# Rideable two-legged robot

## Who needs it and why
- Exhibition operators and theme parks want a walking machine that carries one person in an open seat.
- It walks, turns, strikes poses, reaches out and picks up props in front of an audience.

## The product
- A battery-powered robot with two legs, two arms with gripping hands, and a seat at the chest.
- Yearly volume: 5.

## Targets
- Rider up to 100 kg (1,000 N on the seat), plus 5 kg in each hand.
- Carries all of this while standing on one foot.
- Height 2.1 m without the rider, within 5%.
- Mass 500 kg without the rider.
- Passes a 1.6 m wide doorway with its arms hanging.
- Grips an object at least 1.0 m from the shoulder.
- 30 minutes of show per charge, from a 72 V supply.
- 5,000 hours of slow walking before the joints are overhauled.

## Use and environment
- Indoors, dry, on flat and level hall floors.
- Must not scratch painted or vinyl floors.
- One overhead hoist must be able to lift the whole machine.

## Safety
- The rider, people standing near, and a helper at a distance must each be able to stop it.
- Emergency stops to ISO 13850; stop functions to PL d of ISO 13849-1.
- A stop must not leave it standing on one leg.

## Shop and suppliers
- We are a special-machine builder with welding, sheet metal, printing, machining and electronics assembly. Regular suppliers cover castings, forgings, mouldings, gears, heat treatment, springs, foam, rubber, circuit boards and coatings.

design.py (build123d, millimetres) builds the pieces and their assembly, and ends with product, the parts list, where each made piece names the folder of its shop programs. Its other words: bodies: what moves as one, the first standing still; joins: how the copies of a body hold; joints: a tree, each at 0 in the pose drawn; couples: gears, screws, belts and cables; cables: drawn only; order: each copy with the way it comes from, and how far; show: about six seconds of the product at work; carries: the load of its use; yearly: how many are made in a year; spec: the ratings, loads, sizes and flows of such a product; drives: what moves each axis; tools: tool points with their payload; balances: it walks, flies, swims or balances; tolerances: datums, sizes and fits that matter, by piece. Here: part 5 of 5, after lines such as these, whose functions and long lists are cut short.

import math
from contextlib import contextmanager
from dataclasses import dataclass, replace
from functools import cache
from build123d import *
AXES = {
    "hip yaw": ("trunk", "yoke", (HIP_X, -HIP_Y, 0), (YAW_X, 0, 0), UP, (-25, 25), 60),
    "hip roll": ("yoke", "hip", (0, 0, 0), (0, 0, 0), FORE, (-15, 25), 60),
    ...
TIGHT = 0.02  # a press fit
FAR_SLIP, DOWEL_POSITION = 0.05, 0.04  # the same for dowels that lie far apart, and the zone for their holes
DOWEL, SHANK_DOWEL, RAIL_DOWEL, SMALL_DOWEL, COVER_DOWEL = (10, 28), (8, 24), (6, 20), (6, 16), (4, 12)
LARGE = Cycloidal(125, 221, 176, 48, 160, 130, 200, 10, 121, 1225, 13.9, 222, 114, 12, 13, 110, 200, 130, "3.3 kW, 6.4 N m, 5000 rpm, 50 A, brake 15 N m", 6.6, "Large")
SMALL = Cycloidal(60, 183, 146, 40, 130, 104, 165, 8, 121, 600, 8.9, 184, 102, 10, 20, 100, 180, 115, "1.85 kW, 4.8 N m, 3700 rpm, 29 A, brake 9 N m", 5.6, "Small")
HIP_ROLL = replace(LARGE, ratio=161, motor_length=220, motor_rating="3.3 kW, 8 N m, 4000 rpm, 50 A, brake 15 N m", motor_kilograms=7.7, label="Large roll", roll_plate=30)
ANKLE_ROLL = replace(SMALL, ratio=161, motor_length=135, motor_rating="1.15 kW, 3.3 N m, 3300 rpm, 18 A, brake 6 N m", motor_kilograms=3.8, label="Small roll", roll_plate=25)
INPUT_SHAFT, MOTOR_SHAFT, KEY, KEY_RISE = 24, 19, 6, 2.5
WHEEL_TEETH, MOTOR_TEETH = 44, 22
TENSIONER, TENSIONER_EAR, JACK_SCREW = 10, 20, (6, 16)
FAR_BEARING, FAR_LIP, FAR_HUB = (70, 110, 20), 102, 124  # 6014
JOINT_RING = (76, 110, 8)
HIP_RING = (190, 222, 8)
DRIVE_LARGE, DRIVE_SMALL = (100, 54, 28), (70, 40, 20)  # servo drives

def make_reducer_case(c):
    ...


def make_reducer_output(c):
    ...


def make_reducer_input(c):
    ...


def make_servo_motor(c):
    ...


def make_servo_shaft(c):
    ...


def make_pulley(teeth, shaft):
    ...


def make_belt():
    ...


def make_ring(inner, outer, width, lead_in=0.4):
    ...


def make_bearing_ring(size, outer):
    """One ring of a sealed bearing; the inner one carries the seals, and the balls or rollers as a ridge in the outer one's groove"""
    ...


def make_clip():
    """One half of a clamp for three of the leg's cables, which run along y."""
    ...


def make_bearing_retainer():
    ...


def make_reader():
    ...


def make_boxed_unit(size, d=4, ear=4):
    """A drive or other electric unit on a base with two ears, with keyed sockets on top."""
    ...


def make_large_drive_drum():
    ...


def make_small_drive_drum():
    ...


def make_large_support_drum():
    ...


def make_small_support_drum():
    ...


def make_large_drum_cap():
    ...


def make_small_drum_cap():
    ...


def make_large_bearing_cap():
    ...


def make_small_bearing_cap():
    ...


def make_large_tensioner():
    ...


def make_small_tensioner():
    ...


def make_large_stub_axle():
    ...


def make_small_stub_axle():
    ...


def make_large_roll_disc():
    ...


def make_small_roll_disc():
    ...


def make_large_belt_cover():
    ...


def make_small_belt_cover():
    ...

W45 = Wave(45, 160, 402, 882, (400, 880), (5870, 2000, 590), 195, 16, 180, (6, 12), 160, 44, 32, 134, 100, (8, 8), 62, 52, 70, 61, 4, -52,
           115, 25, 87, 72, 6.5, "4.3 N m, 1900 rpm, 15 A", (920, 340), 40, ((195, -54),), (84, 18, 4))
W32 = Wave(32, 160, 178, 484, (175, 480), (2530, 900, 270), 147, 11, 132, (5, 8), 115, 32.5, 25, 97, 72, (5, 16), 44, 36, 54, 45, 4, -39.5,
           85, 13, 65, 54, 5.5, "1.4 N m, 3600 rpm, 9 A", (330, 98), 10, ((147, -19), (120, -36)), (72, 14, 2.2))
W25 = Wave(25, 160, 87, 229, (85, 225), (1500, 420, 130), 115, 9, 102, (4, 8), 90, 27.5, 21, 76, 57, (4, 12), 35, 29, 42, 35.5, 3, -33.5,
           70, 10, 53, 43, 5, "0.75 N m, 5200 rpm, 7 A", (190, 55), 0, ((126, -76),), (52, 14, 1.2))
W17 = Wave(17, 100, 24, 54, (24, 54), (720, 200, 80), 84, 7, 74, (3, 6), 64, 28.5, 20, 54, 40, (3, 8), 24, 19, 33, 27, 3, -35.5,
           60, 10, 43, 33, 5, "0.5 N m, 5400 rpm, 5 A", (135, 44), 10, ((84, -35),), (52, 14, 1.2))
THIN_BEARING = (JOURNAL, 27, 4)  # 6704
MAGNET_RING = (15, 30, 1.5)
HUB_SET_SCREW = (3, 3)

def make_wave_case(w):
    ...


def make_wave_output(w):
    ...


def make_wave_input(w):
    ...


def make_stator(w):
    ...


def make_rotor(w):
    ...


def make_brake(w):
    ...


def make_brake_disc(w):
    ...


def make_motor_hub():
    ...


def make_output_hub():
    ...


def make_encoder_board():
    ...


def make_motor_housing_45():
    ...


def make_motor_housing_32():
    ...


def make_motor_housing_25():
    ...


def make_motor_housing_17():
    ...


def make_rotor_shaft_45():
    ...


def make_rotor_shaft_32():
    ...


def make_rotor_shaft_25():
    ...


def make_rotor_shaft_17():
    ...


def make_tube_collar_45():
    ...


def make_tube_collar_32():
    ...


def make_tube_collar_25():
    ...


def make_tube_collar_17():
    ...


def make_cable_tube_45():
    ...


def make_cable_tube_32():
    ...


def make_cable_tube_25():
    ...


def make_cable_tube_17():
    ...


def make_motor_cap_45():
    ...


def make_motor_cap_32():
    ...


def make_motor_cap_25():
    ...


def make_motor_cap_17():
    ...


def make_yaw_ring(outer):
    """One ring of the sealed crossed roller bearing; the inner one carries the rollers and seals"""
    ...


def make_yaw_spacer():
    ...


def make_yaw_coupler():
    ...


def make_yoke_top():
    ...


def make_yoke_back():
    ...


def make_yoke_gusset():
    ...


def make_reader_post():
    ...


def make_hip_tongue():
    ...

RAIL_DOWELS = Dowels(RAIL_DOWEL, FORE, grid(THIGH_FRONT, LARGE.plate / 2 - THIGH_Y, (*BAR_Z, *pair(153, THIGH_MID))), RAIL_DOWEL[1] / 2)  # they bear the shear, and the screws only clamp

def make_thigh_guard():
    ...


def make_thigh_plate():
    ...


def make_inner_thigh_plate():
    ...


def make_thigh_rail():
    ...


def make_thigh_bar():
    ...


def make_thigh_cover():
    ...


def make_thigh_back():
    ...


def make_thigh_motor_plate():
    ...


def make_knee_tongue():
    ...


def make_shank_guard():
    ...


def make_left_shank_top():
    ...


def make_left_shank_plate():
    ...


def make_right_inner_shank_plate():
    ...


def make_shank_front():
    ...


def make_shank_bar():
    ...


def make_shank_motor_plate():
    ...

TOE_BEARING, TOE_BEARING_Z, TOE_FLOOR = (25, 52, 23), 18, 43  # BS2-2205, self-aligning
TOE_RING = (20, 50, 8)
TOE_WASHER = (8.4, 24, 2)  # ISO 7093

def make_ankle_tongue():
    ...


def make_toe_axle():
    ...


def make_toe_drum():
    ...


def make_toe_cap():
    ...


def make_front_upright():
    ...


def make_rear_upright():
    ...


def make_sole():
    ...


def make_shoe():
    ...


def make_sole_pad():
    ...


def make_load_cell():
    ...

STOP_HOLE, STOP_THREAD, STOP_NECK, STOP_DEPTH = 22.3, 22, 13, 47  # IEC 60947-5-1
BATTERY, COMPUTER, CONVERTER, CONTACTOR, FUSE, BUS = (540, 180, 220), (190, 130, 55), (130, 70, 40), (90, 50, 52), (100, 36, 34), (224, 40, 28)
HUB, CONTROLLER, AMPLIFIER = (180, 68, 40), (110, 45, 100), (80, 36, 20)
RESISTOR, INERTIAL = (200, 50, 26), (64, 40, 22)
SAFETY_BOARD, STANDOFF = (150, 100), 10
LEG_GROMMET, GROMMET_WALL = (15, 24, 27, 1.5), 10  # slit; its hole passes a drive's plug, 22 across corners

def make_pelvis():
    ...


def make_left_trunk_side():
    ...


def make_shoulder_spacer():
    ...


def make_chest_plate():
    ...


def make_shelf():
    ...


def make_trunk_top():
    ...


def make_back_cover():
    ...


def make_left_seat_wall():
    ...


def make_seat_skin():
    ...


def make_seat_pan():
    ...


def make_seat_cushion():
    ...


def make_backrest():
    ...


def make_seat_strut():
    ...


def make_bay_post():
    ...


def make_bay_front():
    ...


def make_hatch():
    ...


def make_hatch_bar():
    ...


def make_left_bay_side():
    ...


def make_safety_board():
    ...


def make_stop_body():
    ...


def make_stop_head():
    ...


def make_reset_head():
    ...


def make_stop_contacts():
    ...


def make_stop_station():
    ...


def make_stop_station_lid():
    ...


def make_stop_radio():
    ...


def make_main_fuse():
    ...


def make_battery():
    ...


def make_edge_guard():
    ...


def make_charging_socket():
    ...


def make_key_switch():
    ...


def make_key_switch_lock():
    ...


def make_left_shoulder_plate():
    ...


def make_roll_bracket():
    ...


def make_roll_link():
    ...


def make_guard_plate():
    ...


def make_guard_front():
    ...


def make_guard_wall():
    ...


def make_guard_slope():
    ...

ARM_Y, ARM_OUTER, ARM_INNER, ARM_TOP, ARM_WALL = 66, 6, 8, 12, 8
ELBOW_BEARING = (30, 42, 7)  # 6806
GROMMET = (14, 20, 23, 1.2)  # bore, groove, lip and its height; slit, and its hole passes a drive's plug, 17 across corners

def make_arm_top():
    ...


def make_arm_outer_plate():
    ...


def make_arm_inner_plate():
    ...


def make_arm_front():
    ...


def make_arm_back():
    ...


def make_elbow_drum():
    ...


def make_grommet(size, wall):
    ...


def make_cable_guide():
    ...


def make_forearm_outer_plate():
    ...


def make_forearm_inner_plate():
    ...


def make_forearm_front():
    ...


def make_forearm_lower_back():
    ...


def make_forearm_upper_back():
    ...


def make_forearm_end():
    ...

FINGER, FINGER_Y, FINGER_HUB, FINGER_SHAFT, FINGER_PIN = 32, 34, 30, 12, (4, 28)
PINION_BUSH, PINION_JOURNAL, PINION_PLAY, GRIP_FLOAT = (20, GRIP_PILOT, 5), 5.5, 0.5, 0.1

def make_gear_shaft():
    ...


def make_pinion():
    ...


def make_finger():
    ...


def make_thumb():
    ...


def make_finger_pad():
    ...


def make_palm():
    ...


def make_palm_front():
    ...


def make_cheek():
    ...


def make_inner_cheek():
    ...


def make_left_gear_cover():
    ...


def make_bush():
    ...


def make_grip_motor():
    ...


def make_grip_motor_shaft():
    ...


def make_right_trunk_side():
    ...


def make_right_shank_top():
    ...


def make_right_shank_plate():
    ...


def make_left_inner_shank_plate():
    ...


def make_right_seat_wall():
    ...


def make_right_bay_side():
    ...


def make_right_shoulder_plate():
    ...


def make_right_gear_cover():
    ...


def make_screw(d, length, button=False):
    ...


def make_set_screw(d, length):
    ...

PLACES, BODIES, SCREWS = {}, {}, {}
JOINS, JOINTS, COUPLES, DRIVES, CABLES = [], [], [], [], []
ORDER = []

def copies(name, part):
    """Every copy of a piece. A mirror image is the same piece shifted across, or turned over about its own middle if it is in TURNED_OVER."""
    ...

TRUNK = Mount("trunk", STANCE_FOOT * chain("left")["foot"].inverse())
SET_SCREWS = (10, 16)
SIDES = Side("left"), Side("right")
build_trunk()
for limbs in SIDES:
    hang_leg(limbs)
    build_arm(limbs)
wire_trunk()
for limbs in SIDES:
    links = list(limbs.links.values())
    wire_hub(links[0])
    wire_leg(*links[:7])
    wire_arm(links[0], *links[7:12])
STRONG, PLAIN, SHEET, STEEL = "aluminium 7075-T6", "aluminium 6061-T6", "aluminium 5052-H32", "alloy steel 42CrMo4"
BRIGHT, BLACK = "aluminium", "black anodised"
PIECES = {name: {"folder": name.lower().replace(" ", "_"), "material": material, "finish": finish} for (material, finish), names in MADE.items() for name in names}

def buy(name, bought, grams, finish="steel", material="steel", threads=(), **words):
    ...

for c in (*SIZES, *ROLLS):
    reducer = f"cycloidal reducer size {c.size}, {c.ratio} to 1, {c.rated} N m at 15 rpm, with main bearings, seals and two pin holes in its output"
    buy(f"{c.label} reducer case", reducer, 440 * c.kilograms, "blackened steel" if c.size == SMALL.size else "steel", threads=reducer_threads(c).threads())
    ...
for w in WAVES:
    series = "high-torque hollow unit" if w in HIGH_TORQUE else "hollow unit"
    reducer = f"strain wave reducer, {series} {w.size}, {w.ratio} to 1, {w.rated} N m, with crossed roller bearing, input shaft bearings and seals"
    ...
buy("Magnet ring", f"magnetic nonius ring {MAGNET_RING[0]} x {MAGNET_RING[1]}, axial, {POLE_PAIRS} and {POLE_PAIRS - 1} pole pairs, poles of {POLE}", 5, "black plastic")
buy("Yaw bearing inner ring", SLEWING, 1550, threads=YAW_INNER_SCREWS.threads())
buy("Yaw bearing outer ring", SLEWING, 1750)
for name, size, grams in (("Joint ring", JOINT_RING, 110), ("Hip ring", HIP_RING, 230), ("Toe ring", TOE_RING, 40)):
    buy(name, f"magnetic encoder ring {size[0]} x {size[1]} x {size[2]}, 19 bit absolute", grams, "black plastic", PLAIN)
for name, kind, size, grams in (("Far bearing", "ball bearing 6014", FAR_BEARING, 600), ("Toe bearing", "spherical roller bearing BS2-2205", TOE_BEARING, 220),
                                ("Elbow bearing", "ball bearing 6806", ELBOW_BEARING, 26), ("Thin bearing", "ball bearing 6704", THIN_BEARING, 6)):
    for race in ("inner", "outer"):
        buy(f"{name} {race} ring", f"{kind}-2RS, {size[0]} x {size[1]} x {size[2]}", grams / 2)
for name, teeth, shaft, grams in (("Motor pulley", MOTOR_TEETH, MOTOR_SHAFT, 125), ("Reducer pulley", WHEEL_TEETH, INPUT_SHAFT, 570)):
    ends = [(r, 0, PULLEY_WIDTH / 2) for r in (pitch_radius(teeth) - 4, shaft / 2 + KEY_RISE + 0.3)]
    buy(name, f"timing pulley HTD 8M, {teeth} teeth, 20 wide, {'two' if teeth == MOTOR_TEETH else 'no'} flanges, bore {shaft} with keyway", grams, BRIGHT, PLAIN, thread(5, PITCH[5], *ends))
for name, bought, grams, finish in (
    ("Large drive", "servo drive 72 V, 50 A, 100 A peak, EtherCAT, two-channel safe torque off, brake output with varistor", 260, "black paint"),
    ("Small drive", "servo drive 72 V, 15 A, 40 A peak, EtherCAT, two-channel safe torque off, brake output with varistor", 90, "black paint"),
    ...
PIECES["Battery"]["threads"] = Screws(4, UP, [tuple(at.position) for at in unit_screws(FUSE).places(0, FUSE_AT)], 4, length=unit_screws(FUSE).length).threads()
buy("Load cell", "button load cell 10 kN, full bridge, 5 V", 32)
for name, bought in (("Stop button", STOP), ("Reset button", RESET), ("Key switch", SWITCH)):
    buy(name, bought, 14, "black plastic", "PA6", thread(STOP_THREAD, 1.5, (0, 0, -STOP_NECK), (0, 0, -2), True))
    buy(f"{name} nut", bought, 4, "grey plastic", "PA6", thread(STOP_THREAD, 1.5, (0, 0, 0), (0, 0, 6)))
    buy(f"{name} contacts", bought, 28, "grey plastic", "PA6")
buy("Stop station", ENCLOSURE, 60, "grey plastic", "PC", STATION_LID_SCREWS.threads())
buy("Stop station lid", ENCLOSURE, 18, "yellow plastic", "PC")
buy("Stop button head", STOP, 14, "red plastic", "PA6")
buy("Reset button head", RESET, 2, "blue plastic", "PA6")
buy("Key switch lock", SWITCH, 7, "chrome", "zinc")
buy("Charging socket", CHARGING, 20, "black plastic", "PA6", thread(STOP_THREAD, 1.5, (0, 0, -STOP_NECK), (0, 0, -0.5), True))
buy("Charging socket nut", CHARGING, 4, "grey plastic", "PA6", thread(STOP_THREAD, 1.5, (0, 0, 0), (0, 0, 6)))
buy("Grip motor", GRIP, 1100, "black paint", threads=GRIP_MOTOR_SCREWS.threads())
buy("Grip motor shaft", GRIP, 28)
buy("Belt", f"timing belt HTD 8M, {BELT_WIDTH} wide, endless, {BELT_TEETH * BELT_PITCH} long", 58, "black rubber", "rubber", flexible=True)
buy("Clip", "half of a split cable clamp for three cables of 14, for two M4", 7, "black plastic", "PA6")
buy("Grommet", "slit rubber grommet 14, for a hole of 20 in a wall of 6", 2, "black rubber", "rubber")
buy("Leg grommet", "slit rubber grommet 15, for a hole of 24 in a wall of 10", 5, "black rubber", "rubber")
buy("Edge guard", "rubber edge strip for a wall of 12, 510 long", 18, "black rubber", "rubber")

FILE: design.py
buy("Pinion bush", "sintered bronze bush {} x {} x {}".format(*PINION_BUSH), 10, "bronze", "sintered bronze")
buy("Bush", "flanged sintered bronze bush 12 x 16 x 8", 6, "bronze", "sintered bronze")
buy("Board spacer", "spacer sleeve 3.2 x 6 x 10", 0.5, BRIGHT, PLAIN)
buy("Toe washer", "large washer ISO 7093, M8, 24 x 2", 6, "zinc steel")
buy("Dowel {}x{}".format(*DOWEL), "dowel pin ISO 8735, {} x {}, hardened, with a thread to pull it".format(*DOWEL), 15)
buy("Dowel {}x{}".format(*SHANK_DOWEL), "dowel pin ISO 8734, {} x {}, hardened, black".format(*SHANK_DOWEL), 9.4, "blackened steel")
buy("Dowel {}x{}".format(*RAIL_DOWEL), "dowel pin ISO 8734, {} x {}, hardened".format(*RAIL_DOWEL), 4.4)
PIECES.update({f"Dowel {d}x{length}": {"bought": f"ISO2338 {d}x{length}"} for d, length in (SMALL_DOWEL, COVER_DOWEL)})
PIECES.update({f"Set screw M{d}x{length}": {"bought": f"ISO4026 M{d}x{length}"} for d, length in (HUB_SET_SCREW, JACK_SCREW)})
PIECES["Finger pin"] = {"bought": f"ISO2338 {FINGER_PIN[0]}x{FINGER_PIN[1]}"}
PIECES.update({f"Set screw M5x{length}": {"bought": f"ISO4026 M5x{length}"} for length in SET_SCREWS})
# Cap screws are of class 12.9 and button screws of 10.9, zinc flake coated; every screw is set with medium threadlocker.
PIECES.update({name: {"bought": f"{'ISO7380' if s.button else 'ISO4762'} M{s.d}x{s.length}", "finish": "zinc steel"} for name, s in SCREWS.items()})

LEG, ARM = list(AXES)[:6], list(AXES)[6:]


def moves(side_name, joints, *angles):
    return {f"{side_name} {joint}": angle for joint, angle in zip(joints, angles)}


if __name__ == "__main__":
    assembly = Compound(children=[
        *copies("Pelvis", make_pelvis()),  # Pelvis
        *copies("Rotor shaft 45", make_rotor_shaft_45()),  # Rotor shaft 45
        *copies("Motor housing 45", make_motor_housing_45()),  # Motor housing 45
        *copies("Cable tube 45", make_cable_tube_45()),  # Cable tube 45
        *copies("Tube collar 45", make_tube_collar_45()),  # Tube collar 45
        *copies("Motor cap 45", make_motor_cap_45()),  # Motor cap 45
        *copies("Encoder board", make_encoder_board()),  # Encoder board
        *copies("Left trunk side", make_left_trunk_side()),  # Left trunk side
        *copies("Right trunk side", make_right_trunk_side()),  # Right trunk side
        *copies("Yaw spacer", make_yaw_spacer()),  # Yaw spacer
        *copies("Yaw coupler", make_yaw_coupler()),  # Yaw coupler
        *copies("Motor hub", make_motor_hub()),  # Motor hub
        *copies("Output hub", make_output_hub()),  # Output hub
        *copies("Thigh guard", make_thigh_guard()),  # Thigh guard
        *copies("Shank guard", make_shank_guard()),  # Shank guard
        *copies("Shoe", make_shoe()),  # Shoe
        *copies("Finger pad", make_finger_pad()),  # Finger pad
        *copies("Shoulder spacer", make_shoulder_spacer()),  # Shoulder spacer
        *copies("Shelf", make_shelf()),  # Shelf
        *copies("Trunk top", make_trunk_top()),  # Trunk top
        *copies("Chest plate", make_chest_plate()),  # Chest plate
        *copies("Safety board", make_safety_board()),  # Safety board
        *copies("Seat pan", make_seat_pan()),  # Seat pan
        *copies("Left seat wall", make_left_seat_wall()),  # Left seat wall
        *copies("Right seat wall", make_right_seat_wall()),  # Right seat wall
        *copies("Seat skin", make_seat_skin()),  # Seat skin
        *copies("Bay post", make_bay_post()),  # Bay post
        *copies("Left bay side", make_left_bay_side()),  # Left bay side
        *copies("Right bay side", make_right_bay_side()),  # Right bay side
        *copies("Bay front", make_bay_front()),  # Bay front
        *copies("Hatch", make_hatch()),  # Hatch
        *copies("Hatch bar", make_hatch_bar()),  # Hatch bar
        *copies("Seat strut", make_seat_strut()),  # Seat strut
        *copies("Seat cushion", make_seat_cushion()),  # Seat cushion
        *copies("Backrest", make_backrest()),  # Backrest
        *copies("Back cover", make_back_cover()),  # Back cover
        *copies("Yoke top", make_yoke_top()),  # Yoke top
        *copies("Yoke gusset", make_yoke_gusset()),  # Yoke gusset
        *copies("Yoke back", make_yoke_back()),  # Yoke back
        *copies("Reader post", make_reader_post()),  # Reader post
        *copies("Large belt cover", make_large_belt_cover()),  # Large belt cover
        *copies("Hip tongue", make_hip_tongue()),  # Hip tongue
        *copies("Large roll disc", make_large_roll_disc()),  # Large roll disc
        *copies("Large stub axle", make_large_stub_axle()),  # Large stub axle
        *copies("Large support drum", make_large_support_drum()),  # Large support drum
        *copies("Thigh plate", make_thigh_plate()),  # Thigh plate
        *copies("Thigh rail", make_thigh_rail()),  # Thigh rail
        *copies("Thigh back", make_thigh_back()),  # Thigh back
        *copies("Thigh bar", make_thigh_bar()),  # Thigh bar
        *copies("Large drum cap", make_large_drum_cap()),  # Large drum cap
        *copies("Left shank top", make_left_shank_top()),  # Left shank top
        *copies("Knee tongue", make_knee_tongue()),  # Knee tongue
        *copies("Shank motor plate", make_shank_motor_plate()),  # Shank motor plate
        *copies("Thigh motor plate", make_thigh_motor_plate()),  # Thigh motor plate
        *copies("Large drive drum", make_large_drive_drum()),  # Large drive drum
        *copies("Thigh cover", make_thigh_cover()),  # Thigh cover
        *copies("Right shank plate", make_right_shank_plate()),  # Right shank plate
        *copies("Ankle tongue", make_ankle_tongue()),  # Ankle tongue
        *copies("Small roll disc", make_small_roll_disc()),  # Small roll disc
        *copies("Toe axle", make_toe_axle()),  # Toe axle
        *copies("Rear upright", make_rear_upright()),  # Rear upright
        *copies("Small belt cover", make_small_belt_cover()),  # Small belt cover
        *copies("Sole", make_sole()),  # Sole
        *copies("Front upright", make_front_upright()),  # Front upright
        *copies("Toe drum", make_toe_drum()),  # Toe drum
        *copies("Toe cap", make_toe_cap()),  # Toe cap
        *copies("Sole pad", make_sole_pad()),  # Sole pad
        *copies("Small stub axle", make_small_stub_axle()),  # Small stub axle
        *copies("Small support drum", make_small_support_drum()),  # Small support drum
        *copies("Small drum cap", make_small_drum_cap()),  # Small drum cap
        *copies("Small drive drum", make_small_drive_drum()),  # Small drive drum
        *copies("Left shank plate", make_left_shank_plate()),  # Left shank plate
        *copies("Shank front", make_shank_front()),  # Shank front
        *copies("Shank bar", make_shank_bar()),  # Shank bar
        *copies("Left shoulder plate", make_left_shoulder_plate()),  # Left shoulder plate
        *copies("Roll bracket", make_roll_bracket()),  # Roll bracket
        *copies("Rotor shaft 32", make_rotor_shaft_32()),  # Rotor shaft 32
        *copies("Motor housing 32", make_motor_housing_32()),  # Motor housing 32
        *copies("Cable tube 32", make_cable_tube_32()),  # Cable tube 32
        *copies("Tube collar 32", make_tube_collar_32()),  # Tube collar 32
        *copies("Motor cap 32", make_motor_cap_32()),  # Motor cap 32
        *copies("Guard front", make_guard_front()),  # Guard front
        *copies("Guard wall", make_guard_wall()),  # Guard wall
        *copies("Guard slope", make_guard_slope()),  # Guard slope
        *copies("Roll link", make_roll_link()),  # Roll link
        *copies("Rotor shaft 25", make_rotor_shaft_25()),  # Rotor shaft 25
        *copies("Motor housing 25", make_motor_housing_25()),  # Motor housing 25
        *copies("Cable tube 25", make_cable_tube_25()),  # Cable tube 25
        *copies("Tube collar 25", make_tube_collar_25()),  # Tube collar 25
        *copies("Motor cap 25", make_motor_cap_25()),  # Motor cap 25
        *copies("Arm top", make_arm_top()),  # Arm top
        *copies("Arm inner plate", make_arm_inner_plate()),  # Arm inner plate
        *copies("Arm front", make_arm_front()),  # Arm front
        *copies("Arm back", make_arm_back()),  # Arm back
        *copies("Forearm inner plate", make_forearm_inner_plate()),  # Forearm inner plate
        *copies("Forearm end", make_forearm_end()),  # Forearm end
        *copies("Rotor shaft 17", make_rotor_shaft_17()),  # Rotor shaft 17
        *copies("Motor housing 17", make_motor_housing_17()),  # Motor housing 17
        *copies("Cable tube 17", make_cable_tube_17()),  # Cable tube 17
        *copies("Tube collar 17", make_tube_collar_17()),  # Tube collar 17
        *copies("Motor cap 17", make_motor_cap_17()),  # Motor cap 17
        *copies("Forearm front", make_forearm_front()),  # Forearm front
        *copies("Forearm lower back", make_forearm_lower_back()),  # Forearm lower back
        *copies("Forearm upper back", make_forearm_upper_back()),  # Forearm upper back
        *copies("Forearm outer plate", make_forearm_outer_plate()),  # Forearm outer plate
        *copies("Palm", make_palm()),  # Palm
        *copies("Palm front", make_palm_front()),  # Palm front
        *copies("Cheek", make_cheek()),  # Cheek
        *copies("Pinion", make_pinion()),  # Pinion
        *copies("Gear shaft", make_gear_shaft()),  # Gear shaft
        *copies("Finger", make_finger()),  # Finger
        *copies("Thumb", make_thumb()),  # Thumb
        *copies("Left gear cover", make_left_gear_cover()),  # Left gear cover
        *copies("Arm outer plate", make_arm_outer_plate()),  # Arm outer plate
        *copies("Elbow drum", make_elbow_drum()),  # Elbow drum
        *copies("Cable guide", make_cable_guide()),  # Cable guide
        *copies("Guard plate", make_guard_plate()),  # Guard plate
        *copies("Right shank top", make_right_shank_top()),  # Right shank top
        *copies("Right shoulder plate", make_right_shoulder_plate()),  # Right shoulder plate
        *copies("Right gear cover", make_right_gear_cover()),  # Right gear cover
        *copies("Large bearing cap", make_large_bearing_cap()),  # Large bearing cap
        *copies("Small bearing cap", make_small_bearing_cap()),  # Small bearing cap
        *copies("Bearing retainer", make_bearing_retainer()),  # Bearing retainer
        *copies("Large tensioner", make_large_tensioner()),  # Large tensioner
        *copies("Small tensioner", make_small_tensioner()),  # Small tensioner
        *copies("Inner thigh plate", make_inner_thigh_plate()),  # Inner thigh plate
        *copies("Left inner shank plate", make_left_inner_shank_plate()),  # Left inner shank plate
        *copies("Right inner shank plate", make_right_inner_shank_plate()),  # Right inner shank plate
        *copies("Inner cheek", make_inner_cheek()),  # Inner cheek
        *copies("Inertial unit", make_boxed_unit(INERTIAL)),  # Inertial unit
        *copies("Bus block", make_boxed_unit(BUS)),  # Bus block
        *copies("Wave reducer 45 case", make_wave_case(W45)),  # Wave reducer 45 case
        *copies("Wave reducer 45 output", make_wave_output(W45)),  # Wave reducer 45 output
        *copies("Wave reducer 45 input", make_wave_input(W45)),  # Wave reducer 45 input
        *copies("Rotor 45", make_rotor(W45)),  # Rotor 45
        *copies("Stator 45", make_stator(W45)),  # Stator 45
        *copies("Brake 45", make_brake(W45)),  # Brake 45
        *copies("Brake disc 45", make_brake_disc(W45)),  # Brake disc 45
        *copies("Magnet ring", make_ring(*MAGNET_RING, 0)),  # Magnet ring
        *copies("Thin bearing inner ring", make_bearing_ring(THIN_BEARING, False)),  # Thin bearing inner ring
        *copies("Thin bearing outer ring", make_bearing_ring(THIN_BEARING, True)),  # Thin bearing outer ring
        *copies("Set screw M3x3", make_set_screw(*HUB_SET_SCREW)),  # Set screw M3x3
        *copies("Leg grommet", make_grommet(LEG_GROMMET, GROMMET_WALL)),  # Leg grommet
        *copies("Yaw bearing inner ring", make_yaw_ring(False)),  # Yaw bearing inner ring
        *copies("Yaw bearing outer ring", make_yaw_ring(True)),  # Yaw bearing outer ring
        *copies("Dowel 10x28", make_ring(0, *DOWEL, 0.8)),  # Dowel 10x28
        *copies("Dowel 6x16", make_ring(0, *SMALL_DOWEL)),  # Dowel 6x16
        *copies("Limb hub", make_boxed_unit(HUB)),  # Limb hub
        *copies("Safety controller", make_boxed_unit(CONTROLLER)),  # Safety controller
        *copies("Load amplifier", make_boxed_unit(AMPLIFIER)),  # Load amplifier
        *copies("Reset button", make_stop_body()),  # Reset button
        *copies("Reset button head", make_reset_head()),  # Reset button head
        *copies("Reset button nut", make_ring(STOP_THREAD, 29, 6)),  # Reset button nut
        *copies("Reset button contacts", make_stop_contacts()),  # Reset button contacts
        *copies("Battery", make_battery()),  # Battery
        *copies("Small drive", make_boxed_unit(DRIVE_SMALL)),  # Small drive
        *copies("Braking resistor", make_boxed_unit(RESISTOR)),  # Braking resistor
        *copies("Converter", make_boxed_unit(CONVERTER)),  # Converter
        *copies("Contactor", make_boxed_unit(CONTACTOR)),  # Contactor
        *copies("Main fuse", make_main_fuse()),  # Main fuse
        *copies("Board spacer", make_ring(3.2, 6, STANDOFF, 0)),  # Board spacer
        *copies("Computer", make_boxed_unit(COMPUTER)),  # Computer
        *copies("Stop button", make_stop_body()),  # Stop button
        *copies("Stop button head", make_stop_head()),  # Stop button head
        *copies("Stop button nut", make_ring(STOP_THREAD, 29, 6)),  # Stop button nut
        *copies("Stop button contacts", make_stop_contacts()),  # Stop button contacts
        *copies("Key switch", make_key_switch()),  # Key switch
        *copies("Key switch lock", make_key_switch_lock()),  # Key switch lock
        *copies("Key switch nut", make_ring(STOP_THREAD, 29, 6)),  # Key switch nut
        *copies("Key switch contacts", make_stop_contacts()),  # Key switch contacts
        *copies("Charging socket", make_charging_socket()),  # Charging socket
        *copies("Charging socket nut", make_ring(STOP_THREAD, 29, 6)),  # Charging socket nut
        *copies("Reader", make_reader()),  # Reader
        *copies("Large roll reducer case", make_reducer_case(LARGE)),  # Large roll reducer case
        *copies("Large roll reducer output", make_reducer_output(LARGE)),  # Large roll reducer output
        *copies("Large roll reducer input", make_reducer_input(HIP_ROLL)),  # Large roll reducer input
        *copies("Reducer pulley", make_pulley(WHEEL_TEETH, INPUT_SHAFT)),  # Reducer pulley
        *copies("Set screw M5x16", make_set_screw(5, 16)),  # Set screw M5x16
        *copies("Large motor", make_servo_motor(LARGE)),  # Large motor
        *copies("Large motor shaft", make_servo_shaft(LARGE)),  # Large motor shaft
        *copies("Motor pulley", make_pulley(MOTOR_TEETH, MOTOR_SHAFT)),  # Motor pulley
        *copies("Set screw M5x10", make_set_screw(5, 10)),  # Set screw M5x10
        *copies("Belt", make_belt()),  # Belt
        *copies("Large drive", make_boxed_unit(DRIVE_LARGE)),  # Large drive
        *copies("Clip", make_clip()),  # Clip
        *copies("Hip ring", make_ring(*HIP_RING)),  # Hip ring
        *copies("Large reducer case", make_reducer_case(LARGE)),  # Large reducer case
        *copies("Large reducer output", make_reducer_output(LARGE)),  # Large reducer output
        *copies("Large reducer input", make_reducer_input(LARGE)),  # Large reducer input
        *copies("Far bearing inner ring", make_bearing_ring(FAR_BEARING, False)),  # Far bearing inner ring
        *copies("Far bearing outer ring", make_bearing_ring(FAR_BEARING, True)),  # Far bearing outer ring
        *copies("Joint ring", make_ring(*JOINT_RING)),  # Joint ring
        *copies("Small motor", make_servo_motor(SMALL)),  # Small motor
        *copies("Small motor shaft", make_servo_shaft(SMALL)),  # Small motor shaft
        *copies("Large roll motor", make_servo_motor(HIP_ROLL)),  # Large roll motor
        *copies("Large roll motor shaft", make_servo_shaft(HIP_ROLL)),  # Large roll motor shaft
        *copies("Small roll motor", make_servo_motor(ANKLE_ROLL)),  # Small roll motor
        *copies("Small roll motor shaft", make_servo_shaft(ANKLE_ROLL)),  # Small roll motor shaft
        *copies("Small roll reducer case", make_reducer_case(SMALL)),  # Small roll reducer case
        *copies("Small roll reducer output", make_reducer_output(SMALL)),  # Small roll reducer output
        *copies("Small roll reducer input", make_reducer_input(ANKLE_ROLL)),  # Small roll reducer input
        *copies("Stop station", make_stop_station()),  # Stop station
        *copies("Stop station lid", make_stop_station_lid()),  # Stop station lid
        *copies("Stop radio", make_stop_radio()),  # Stop radio
        *copies("Edge guard", make_edge_guard()),  # Edge guard
        *copies("Pinion bush", make_ring(PINION_BUSH[0], PINION_BUSH[1] + 2 * TIGHT, PINION_BUSH[2], 0.3)),  # Pinion bush
        *copies("Dowel 8x24", make_ring(0, *SHANK_DOWEL)),  # Dowel 8x24
        *copies("Dowel 6x20", make_ring(0, *RAIL_DOWEL)),  # Dowel 6x20
        *copies("Dowel 4x12", make_ring(0, *COVER_DOWEL)),  # Dowel 4x12
        *copies("Set screw M6x16", make_set_screw(*JACK_SCREW)),  # Set screw M6x16
        *copies("Toe washer", make_ring(*TOE_WASHER, 0)),  # Toe washer
        *copies("Load cell", make_load_cell()),  # Load cell
        *copies("Toe bearing inner ring", make_bearing_ring(TOE_BEARING, False)),  # Toe bearing inner ring
        *copies("Toe bearing outer ring", make_bearing_ring(TOE_BEARING, True)),  # Toe bearing outer ring
        *copies("Toe ring", make_ring(*TOE_RING)),  # Toe ring
        *copies("Small reducer case", make_reducer_case(SMALL)),  # Small reducer case
        *copies("Small reducer output", make_reducer_output(SMALL)),  # Small reducer output
        *copies("Small reducer input", make_reducer_input(SMALL)),  # Small reducer input
        *copies("Wave reducer 32 case", make_wave_case(W32)),  # Wave reducer 32 case
        *copies("Wave reducer 32 output", make_wave_output(W32)),  # Wave reducer 32 output
        *copies("Wave reducer 32 input", make_wave_input(W32)),  # Wave reducer 32 input
        *copies("Rotor 32", make_rotor(W32)),  # Rotor 32
        *copies("Stator 32", make_stator(W32)),  # Stator 32
        *copies("Brake 32", make_brake(W32)),  # Brake 32
        *copies("Brake disc 32", make_brake_disc(W32)),  # Brake disc 32
        *copies("Wave reducer 25 case", make_wave_case(W25)),  # Wave reducer 25 case
        *copies("Wave reducer 25 output", make_wave_output(W25)),  # Wave reducer 25 output
        *copies("Wave reducer 25 input", make_wave_input(W25)),  # Wave reducer 25 input
        *copies("Rotor 25", make_rotor(W25)),  # Rotor 25
        *copies("Stator 25", make_stator(W25)),  # Stator 25
        *copies("Brake 25", make_brake(W25)),  # Brake 25
        *copies("Brake disc 25", make_brake_disc(W25)),  # Brake disc 25
        *copies("Wave reducer 17 case", make_wave_case(W17)),  # Wave reducer 17 case
        *copies("Wave reducer 17 output", make_wave_output(W17)),  # Wave reducer 17 output
        *copies("Wave reducer 17 input", make_wave_input(W17)),  # Wave reducer 17 input
        *copies("Rotor 17", make_rotor(W17)),  # Rotor 17
        *copies("Stator 17", make_stator(W17)),  # Stator 17
        *copies("Brake 17", make_brake(W17)),  # Brake 17
        *copies("Brake disc 17", make_brake_disc(W17)),  # Brake disc 17
        *copies("Grommet", make_grommet(GROMMET, ARM_OUTER)),  # Grommet
        *copies("Bush", make_bush()),  # Bush
        *copies("Grip motor", make_grip_motor()),  # Grip motor
        *copies("Grip motor shaft", make_grip_motor_shaft()),  # Grip motor shaft
        *copies("Finger pin", make_ring(0, *FINGER_PIN)),  # Finger pin
        *copies("Elbow bearing inner ring", make_bearing_ring(ELBOW_BEARING, False)),  # Elbow bearing inner ring
        *copies("Elbow bearing outer ring", make_bearing_ring(ELBOW_BEARING, True)),  # Elbow bearing outer ring
        *copies("Cap screw M3x6", make_screw(3, 6)),  # Cap screw M3x6
        *copies("Cap screw M3x12", make_screw(3, 12)),  # Cap screw M3x12
        *copies("Cap screw M3x16", make_screw(3, 16)),  # Cap screw M3x16
        *copies("Cap screw M3x25", make_screw(3, 25)),  # Cap screw M3x25
        *copies("Cap screw M4x8", make_screw(4, 8)),  # Cap screw M4x8
        *copies("Cap screw M4x12", make_screw(4, 12)),  # Cap screw M4x12
        *copies("Cap screw M4x16", make_screw(4, 16)),  # Cap screw M4x16
        *copies("Cap screw M4x20", make_screw(4, 20)),  # Cap screw M4x20
        *copies("Cap screw M4x25", make_screw(4, 25)),  # Cap screw M4x25
        *copies("Cap screw M4x35", make_screw(4, 35)),  # Cap screw M4x35
        *copies("Cap screw M5x20", make_screw(5, 20)),  # Cap screw M5x20
        *copies("Cap screw M5x25", make_screw(5, 25)),  # Cap screw M5x25
        *copies("Cap screw M5x30", make_screw(5, 30)),  # Cap screw M5x30
        *copies("Cap screw M6x16", make_screw(6, 16)),  # Cap screw M6x16
        *copies("Cap screw M6x20", make_screw(6, 20)),  # Cap screw M6x20
        *copies("Cap screw M6x25", make_screw(6, 25)),  # Cap screw M6x25
        *copies("Cap screw M6x30", make_screw(6, 30)),  # Cap screw M6x30

        *copies("Cap screw M6x65", make_screw(6, 65)),  # Cap screw M6x65
        *copies("Cap screw M6x90", make_screw(6, 90)),  # Cap screw M6x90
        *copies("Cap screw M8x16", make_screw(8, 16)),  # Cap screw M8x16
        *copies("Cap screw M8x20", make_screw(8, 20)),  # Cap screw M8x20
        *copies("Cap screw M8x25", make_screw(8, 25)),  # Cap screw M8x25
        *copies("Cap screw M8x30", make_screw(8, 30)),  # Cap screw M8x30
        *copies("Cap screw M8x35", make_screw(8, 35)),  # Cap screw M8x35
        *copies("Cap screw M8x40", make_screw(8, 40)),  # Cap screw M8x40
        *copies("Cap screw M8x80", make_screw(8, 80)),  # Cap screw M8x80
        *copies("Cap screw M8x90", make_screw(8, 90)),  # Cap screw M8x90
        *copies("Cap screw M10x16", make_screw(10, 16)),  # Cap screw M10x16
        *copies("Cap screw M10x30", make_screw(10, 30)),  # Cap screw M10x30
        *copies("Cap screw M10x35", make_screw(10, 35)),  # Cap screw M10x35
        *copies("Cap screw M10x50", make_screw(10, 50)),  # Cap screw M10x50
        *copies("Cap screw M10x90", make_screw(10, 90)),  # Cap screw M10x90
        *copies("Button screw M3x12", make_screw(3, 12, True)),  # Button screw M3x12
        *copies("Button screw M3x16", make_screw(3, 16, True)),  # Button screw M3x16
        *copies("Button screw M4x8", make_screw(4, 8, True)),  # Button screw M4x8
        *copies("Button screw M4x10", make_screw(4, 10, True)),  # Button screw M4x10
        *copies("Button screw M4x12", make_screw(4, 12, True)),  # Button screw M4x12
        *copies("Button screw M4x16", make_screw(4, 16, True)),  # Button screw M4x16
        *copies("Button screw M4x25", make_screw(4, 25, True)),  # Button screw M4x25
        *copies("Button screw M4x30", make_screw(4, 30, True)),  # Button screw M4x30
        *copies("Button screw M5x16", make_screw(5, 16, True)),  # Button screw M5x16
        *copies("Button screw M5x20", make_screw(5, 20, True)),  # Button screw M5x20
        *copies("Button screw M5x35", make_screw(5, 35, True)),  # Button screw M5x35
        *copies("Button screw M5x40", make_screw(5, 40, True)),  # Button screw M5x40
        *copies("Button screw M5x55", make_screw(5, 55, True)),  # Button screw M5x55
        *copies("Button screw M6x16", make_screw(6, 16, True)),  # Button screw M6x16
        *copies("Button screw M6x20", make_screw(6, 20, True)),  # Button screw M6x20
        *copies("Button screw M6x25", make_screw(6, 25, True)),  # Button screw M6x25
        *copies("Button screw M6x30", make_screw(6, 30, True)),  # Button screw M6x30
        *copies("Button screw M8x12", make_screw(8, 12, True)),  # Button screw M8x12
        *copies("Button screw M8x20", make_screw(8, 20, True)),  # Button screw M8x20
        *copies("Button screw M8x25", make_screw(8, 25, True)),  # Button screw M8x25
        *copies("Button screw M10x30", make_screw(10, 30, True)),  # Button screw M10x30
    ])

product = {
    "name": "Rideable two-legged robot",
    "yearly": 5,
    "pieces": PIECES,
    "bodies": BODIES,
    "joins": JOINS,
    "joints": JOINTS,
    "couples": COUPLES,
    "drives": DRIVES,
    "tools": [{"on": f"Palm-{k + 1}", "at": limbs["hand"].point((0, 0, -280)), "payload_kg": 5} for k, limbs in enumerate(SIDES)],
    "carries": [{"on": ["Seat pan-1"], "newtons": 1000}],
    "balances": True,
    # The dowel holes of the thigh's rails are reamed on the mill, and those in its plates' edges through a bushed jig.
    "tolerances": {name: {"features": [{"at": [x + way * RAIL_DOWELS.proud / 2, y, z], "position": DOWEL_POSITION} for x, y, z in RAIL_DOWELS.spots]}
                   for name, way in (("Thigh rail", -1), ("Thigh plate", 1), ("Inner thigh plate", 1))},
    "order": ORDER,
    "show": [
        {"move": {**moves("right", LEG, 4, -5, 31, 31, 0, 4), **moves("left", ARM, 35, 8, 0, 35, 0, 0), **moves("right", ARM, -25, 8, 0, 15, 0, 0)}, "seconds": 1.1},
        {"move": {**moves("right", LEG, 10, -12, 7, -10, -17, 12), **moves("left", ARM, 0, 8, 0, 15, 0, 0), **moves("right", ARM, 0, 8, 0, 15, 0, 0)}, "seconds": 1},
        {"move": {**moves("left", LEG, 6, 1, 35, 41, 6, -2), **moves("left", ARM, -15, 8, 0, 15, 0, 0), **moves("right", ARM, 25, 8, 0, 40, 0, 0)}, "seconds": 1.1},
        {"move": {**moves("left", LEG, 0, 0, 0, 0, 0, 0), **moves("left", ARM, 45, 25, -20, 55, 70, 60), **moves("right", ARM, 30, 25, -20, 60, 70, 60)}, "seconds": 1.4},
        {"move": {"left grip": -4, "right grip": -4}, "seconds": 0.8},
        {"move": {**moves("right", LEG, 0, 0, 0, 0, 0, 0), **moves("left", ARM, 0, 0, 0, 0, 0, 0), **moves("right", ARM, 0, 0, 0, 0, 0, 0)}, "seconds": 1.3},
    ],
    # Rails:
    #   72 V, 250 A and 500 A for 10 s, on 50 mm2: battery with the 250 A fuse on its plus terminal, two contactors in series, bus block. The key switch wakes the
    #   battery; it is charged at 20 A through its own input. From the bus block: each side's hub on 35 mm2 and 200 A, the braking resistor on 4 mm2 and 40 A.
    #   From each hub, six feeds with a fuse each. Hip roll, hip pitch and knee have their own (50 A rated, 100 A for 3 s), and the two ankle drives share
    #   one (47 A, 105 A for 3 s): all on 6 mm2 of 180 C wire and 63 A slow. Yaw and arm have 1.5 mm2 and 16 A slow. The computer keeps the sum to the battery's.
    #   24 V, 30 A, from the converter on the battery's fused outlet: computer 2 A, and safety board 21 A on 4 mm2. Through the board's fuses: the safety
    #   controller with its coils and the stop radio 1.3 A (fuse 2 A); each side's logic, twelve drives with their encoders, hub and amplifier, 3.1 A (5 A);
    #   and each side's twelve brakes 6.5 A (10 A), switched by two force-guided relays in series, with a freewheel diode and a sense line to the controller.
    #   5 V, 0.3 A from each drive: its encoders. 5 V from each foot's amplifier: its four load cells.
    # Each motor has a drive of its own: 50 A for hip roll, hip pitch, knee and ankle, 15 A for the rest. One lead carries the phases, a second encoder and
    # brake, a third the reader of a belt joint; the grip motor has one lead for all. Each feed holds 72 V, both 24 V rails, EtherCAT, and two screened
    # channels of safe torque off; it is 14 across with 6 mm2, and 11 with 1.5 mm2. Plugs pass the grommets' holes, and the slit grommets and the clamps go on
    # after them; through a joint's tube a feed is threaded with its crimped contacts bare, which then click into their plug.
    # Each hub is an EtherCAT junction on a port of the computer; along an arm or ankle the line runs from drive to drive.
    # Stop: the rider's button, those under the seat and on the back, and the helper's radio each have two pulse-tested channels to the safety controller, which
    # also watches the computer and both brake rails. On a stop, or when the radio link is lost, the computer puts the foot down and halts, and the drives switch
    # their brakes off; after 1.5 s the relays cut the brake rails, and 0.3 s later safe torque off and both contactors fall. Each of these six has its own tested
    # output, and no coil's wire leaves the trunk. Only the reset button restarts, and only if the mirror contacts show all relays and contactors open.
    # The inertial unit is plugged into the computer. There is no fan.
    "cables": CABLES,
    "spec": {"grams": 500000, "volts": 72},
}
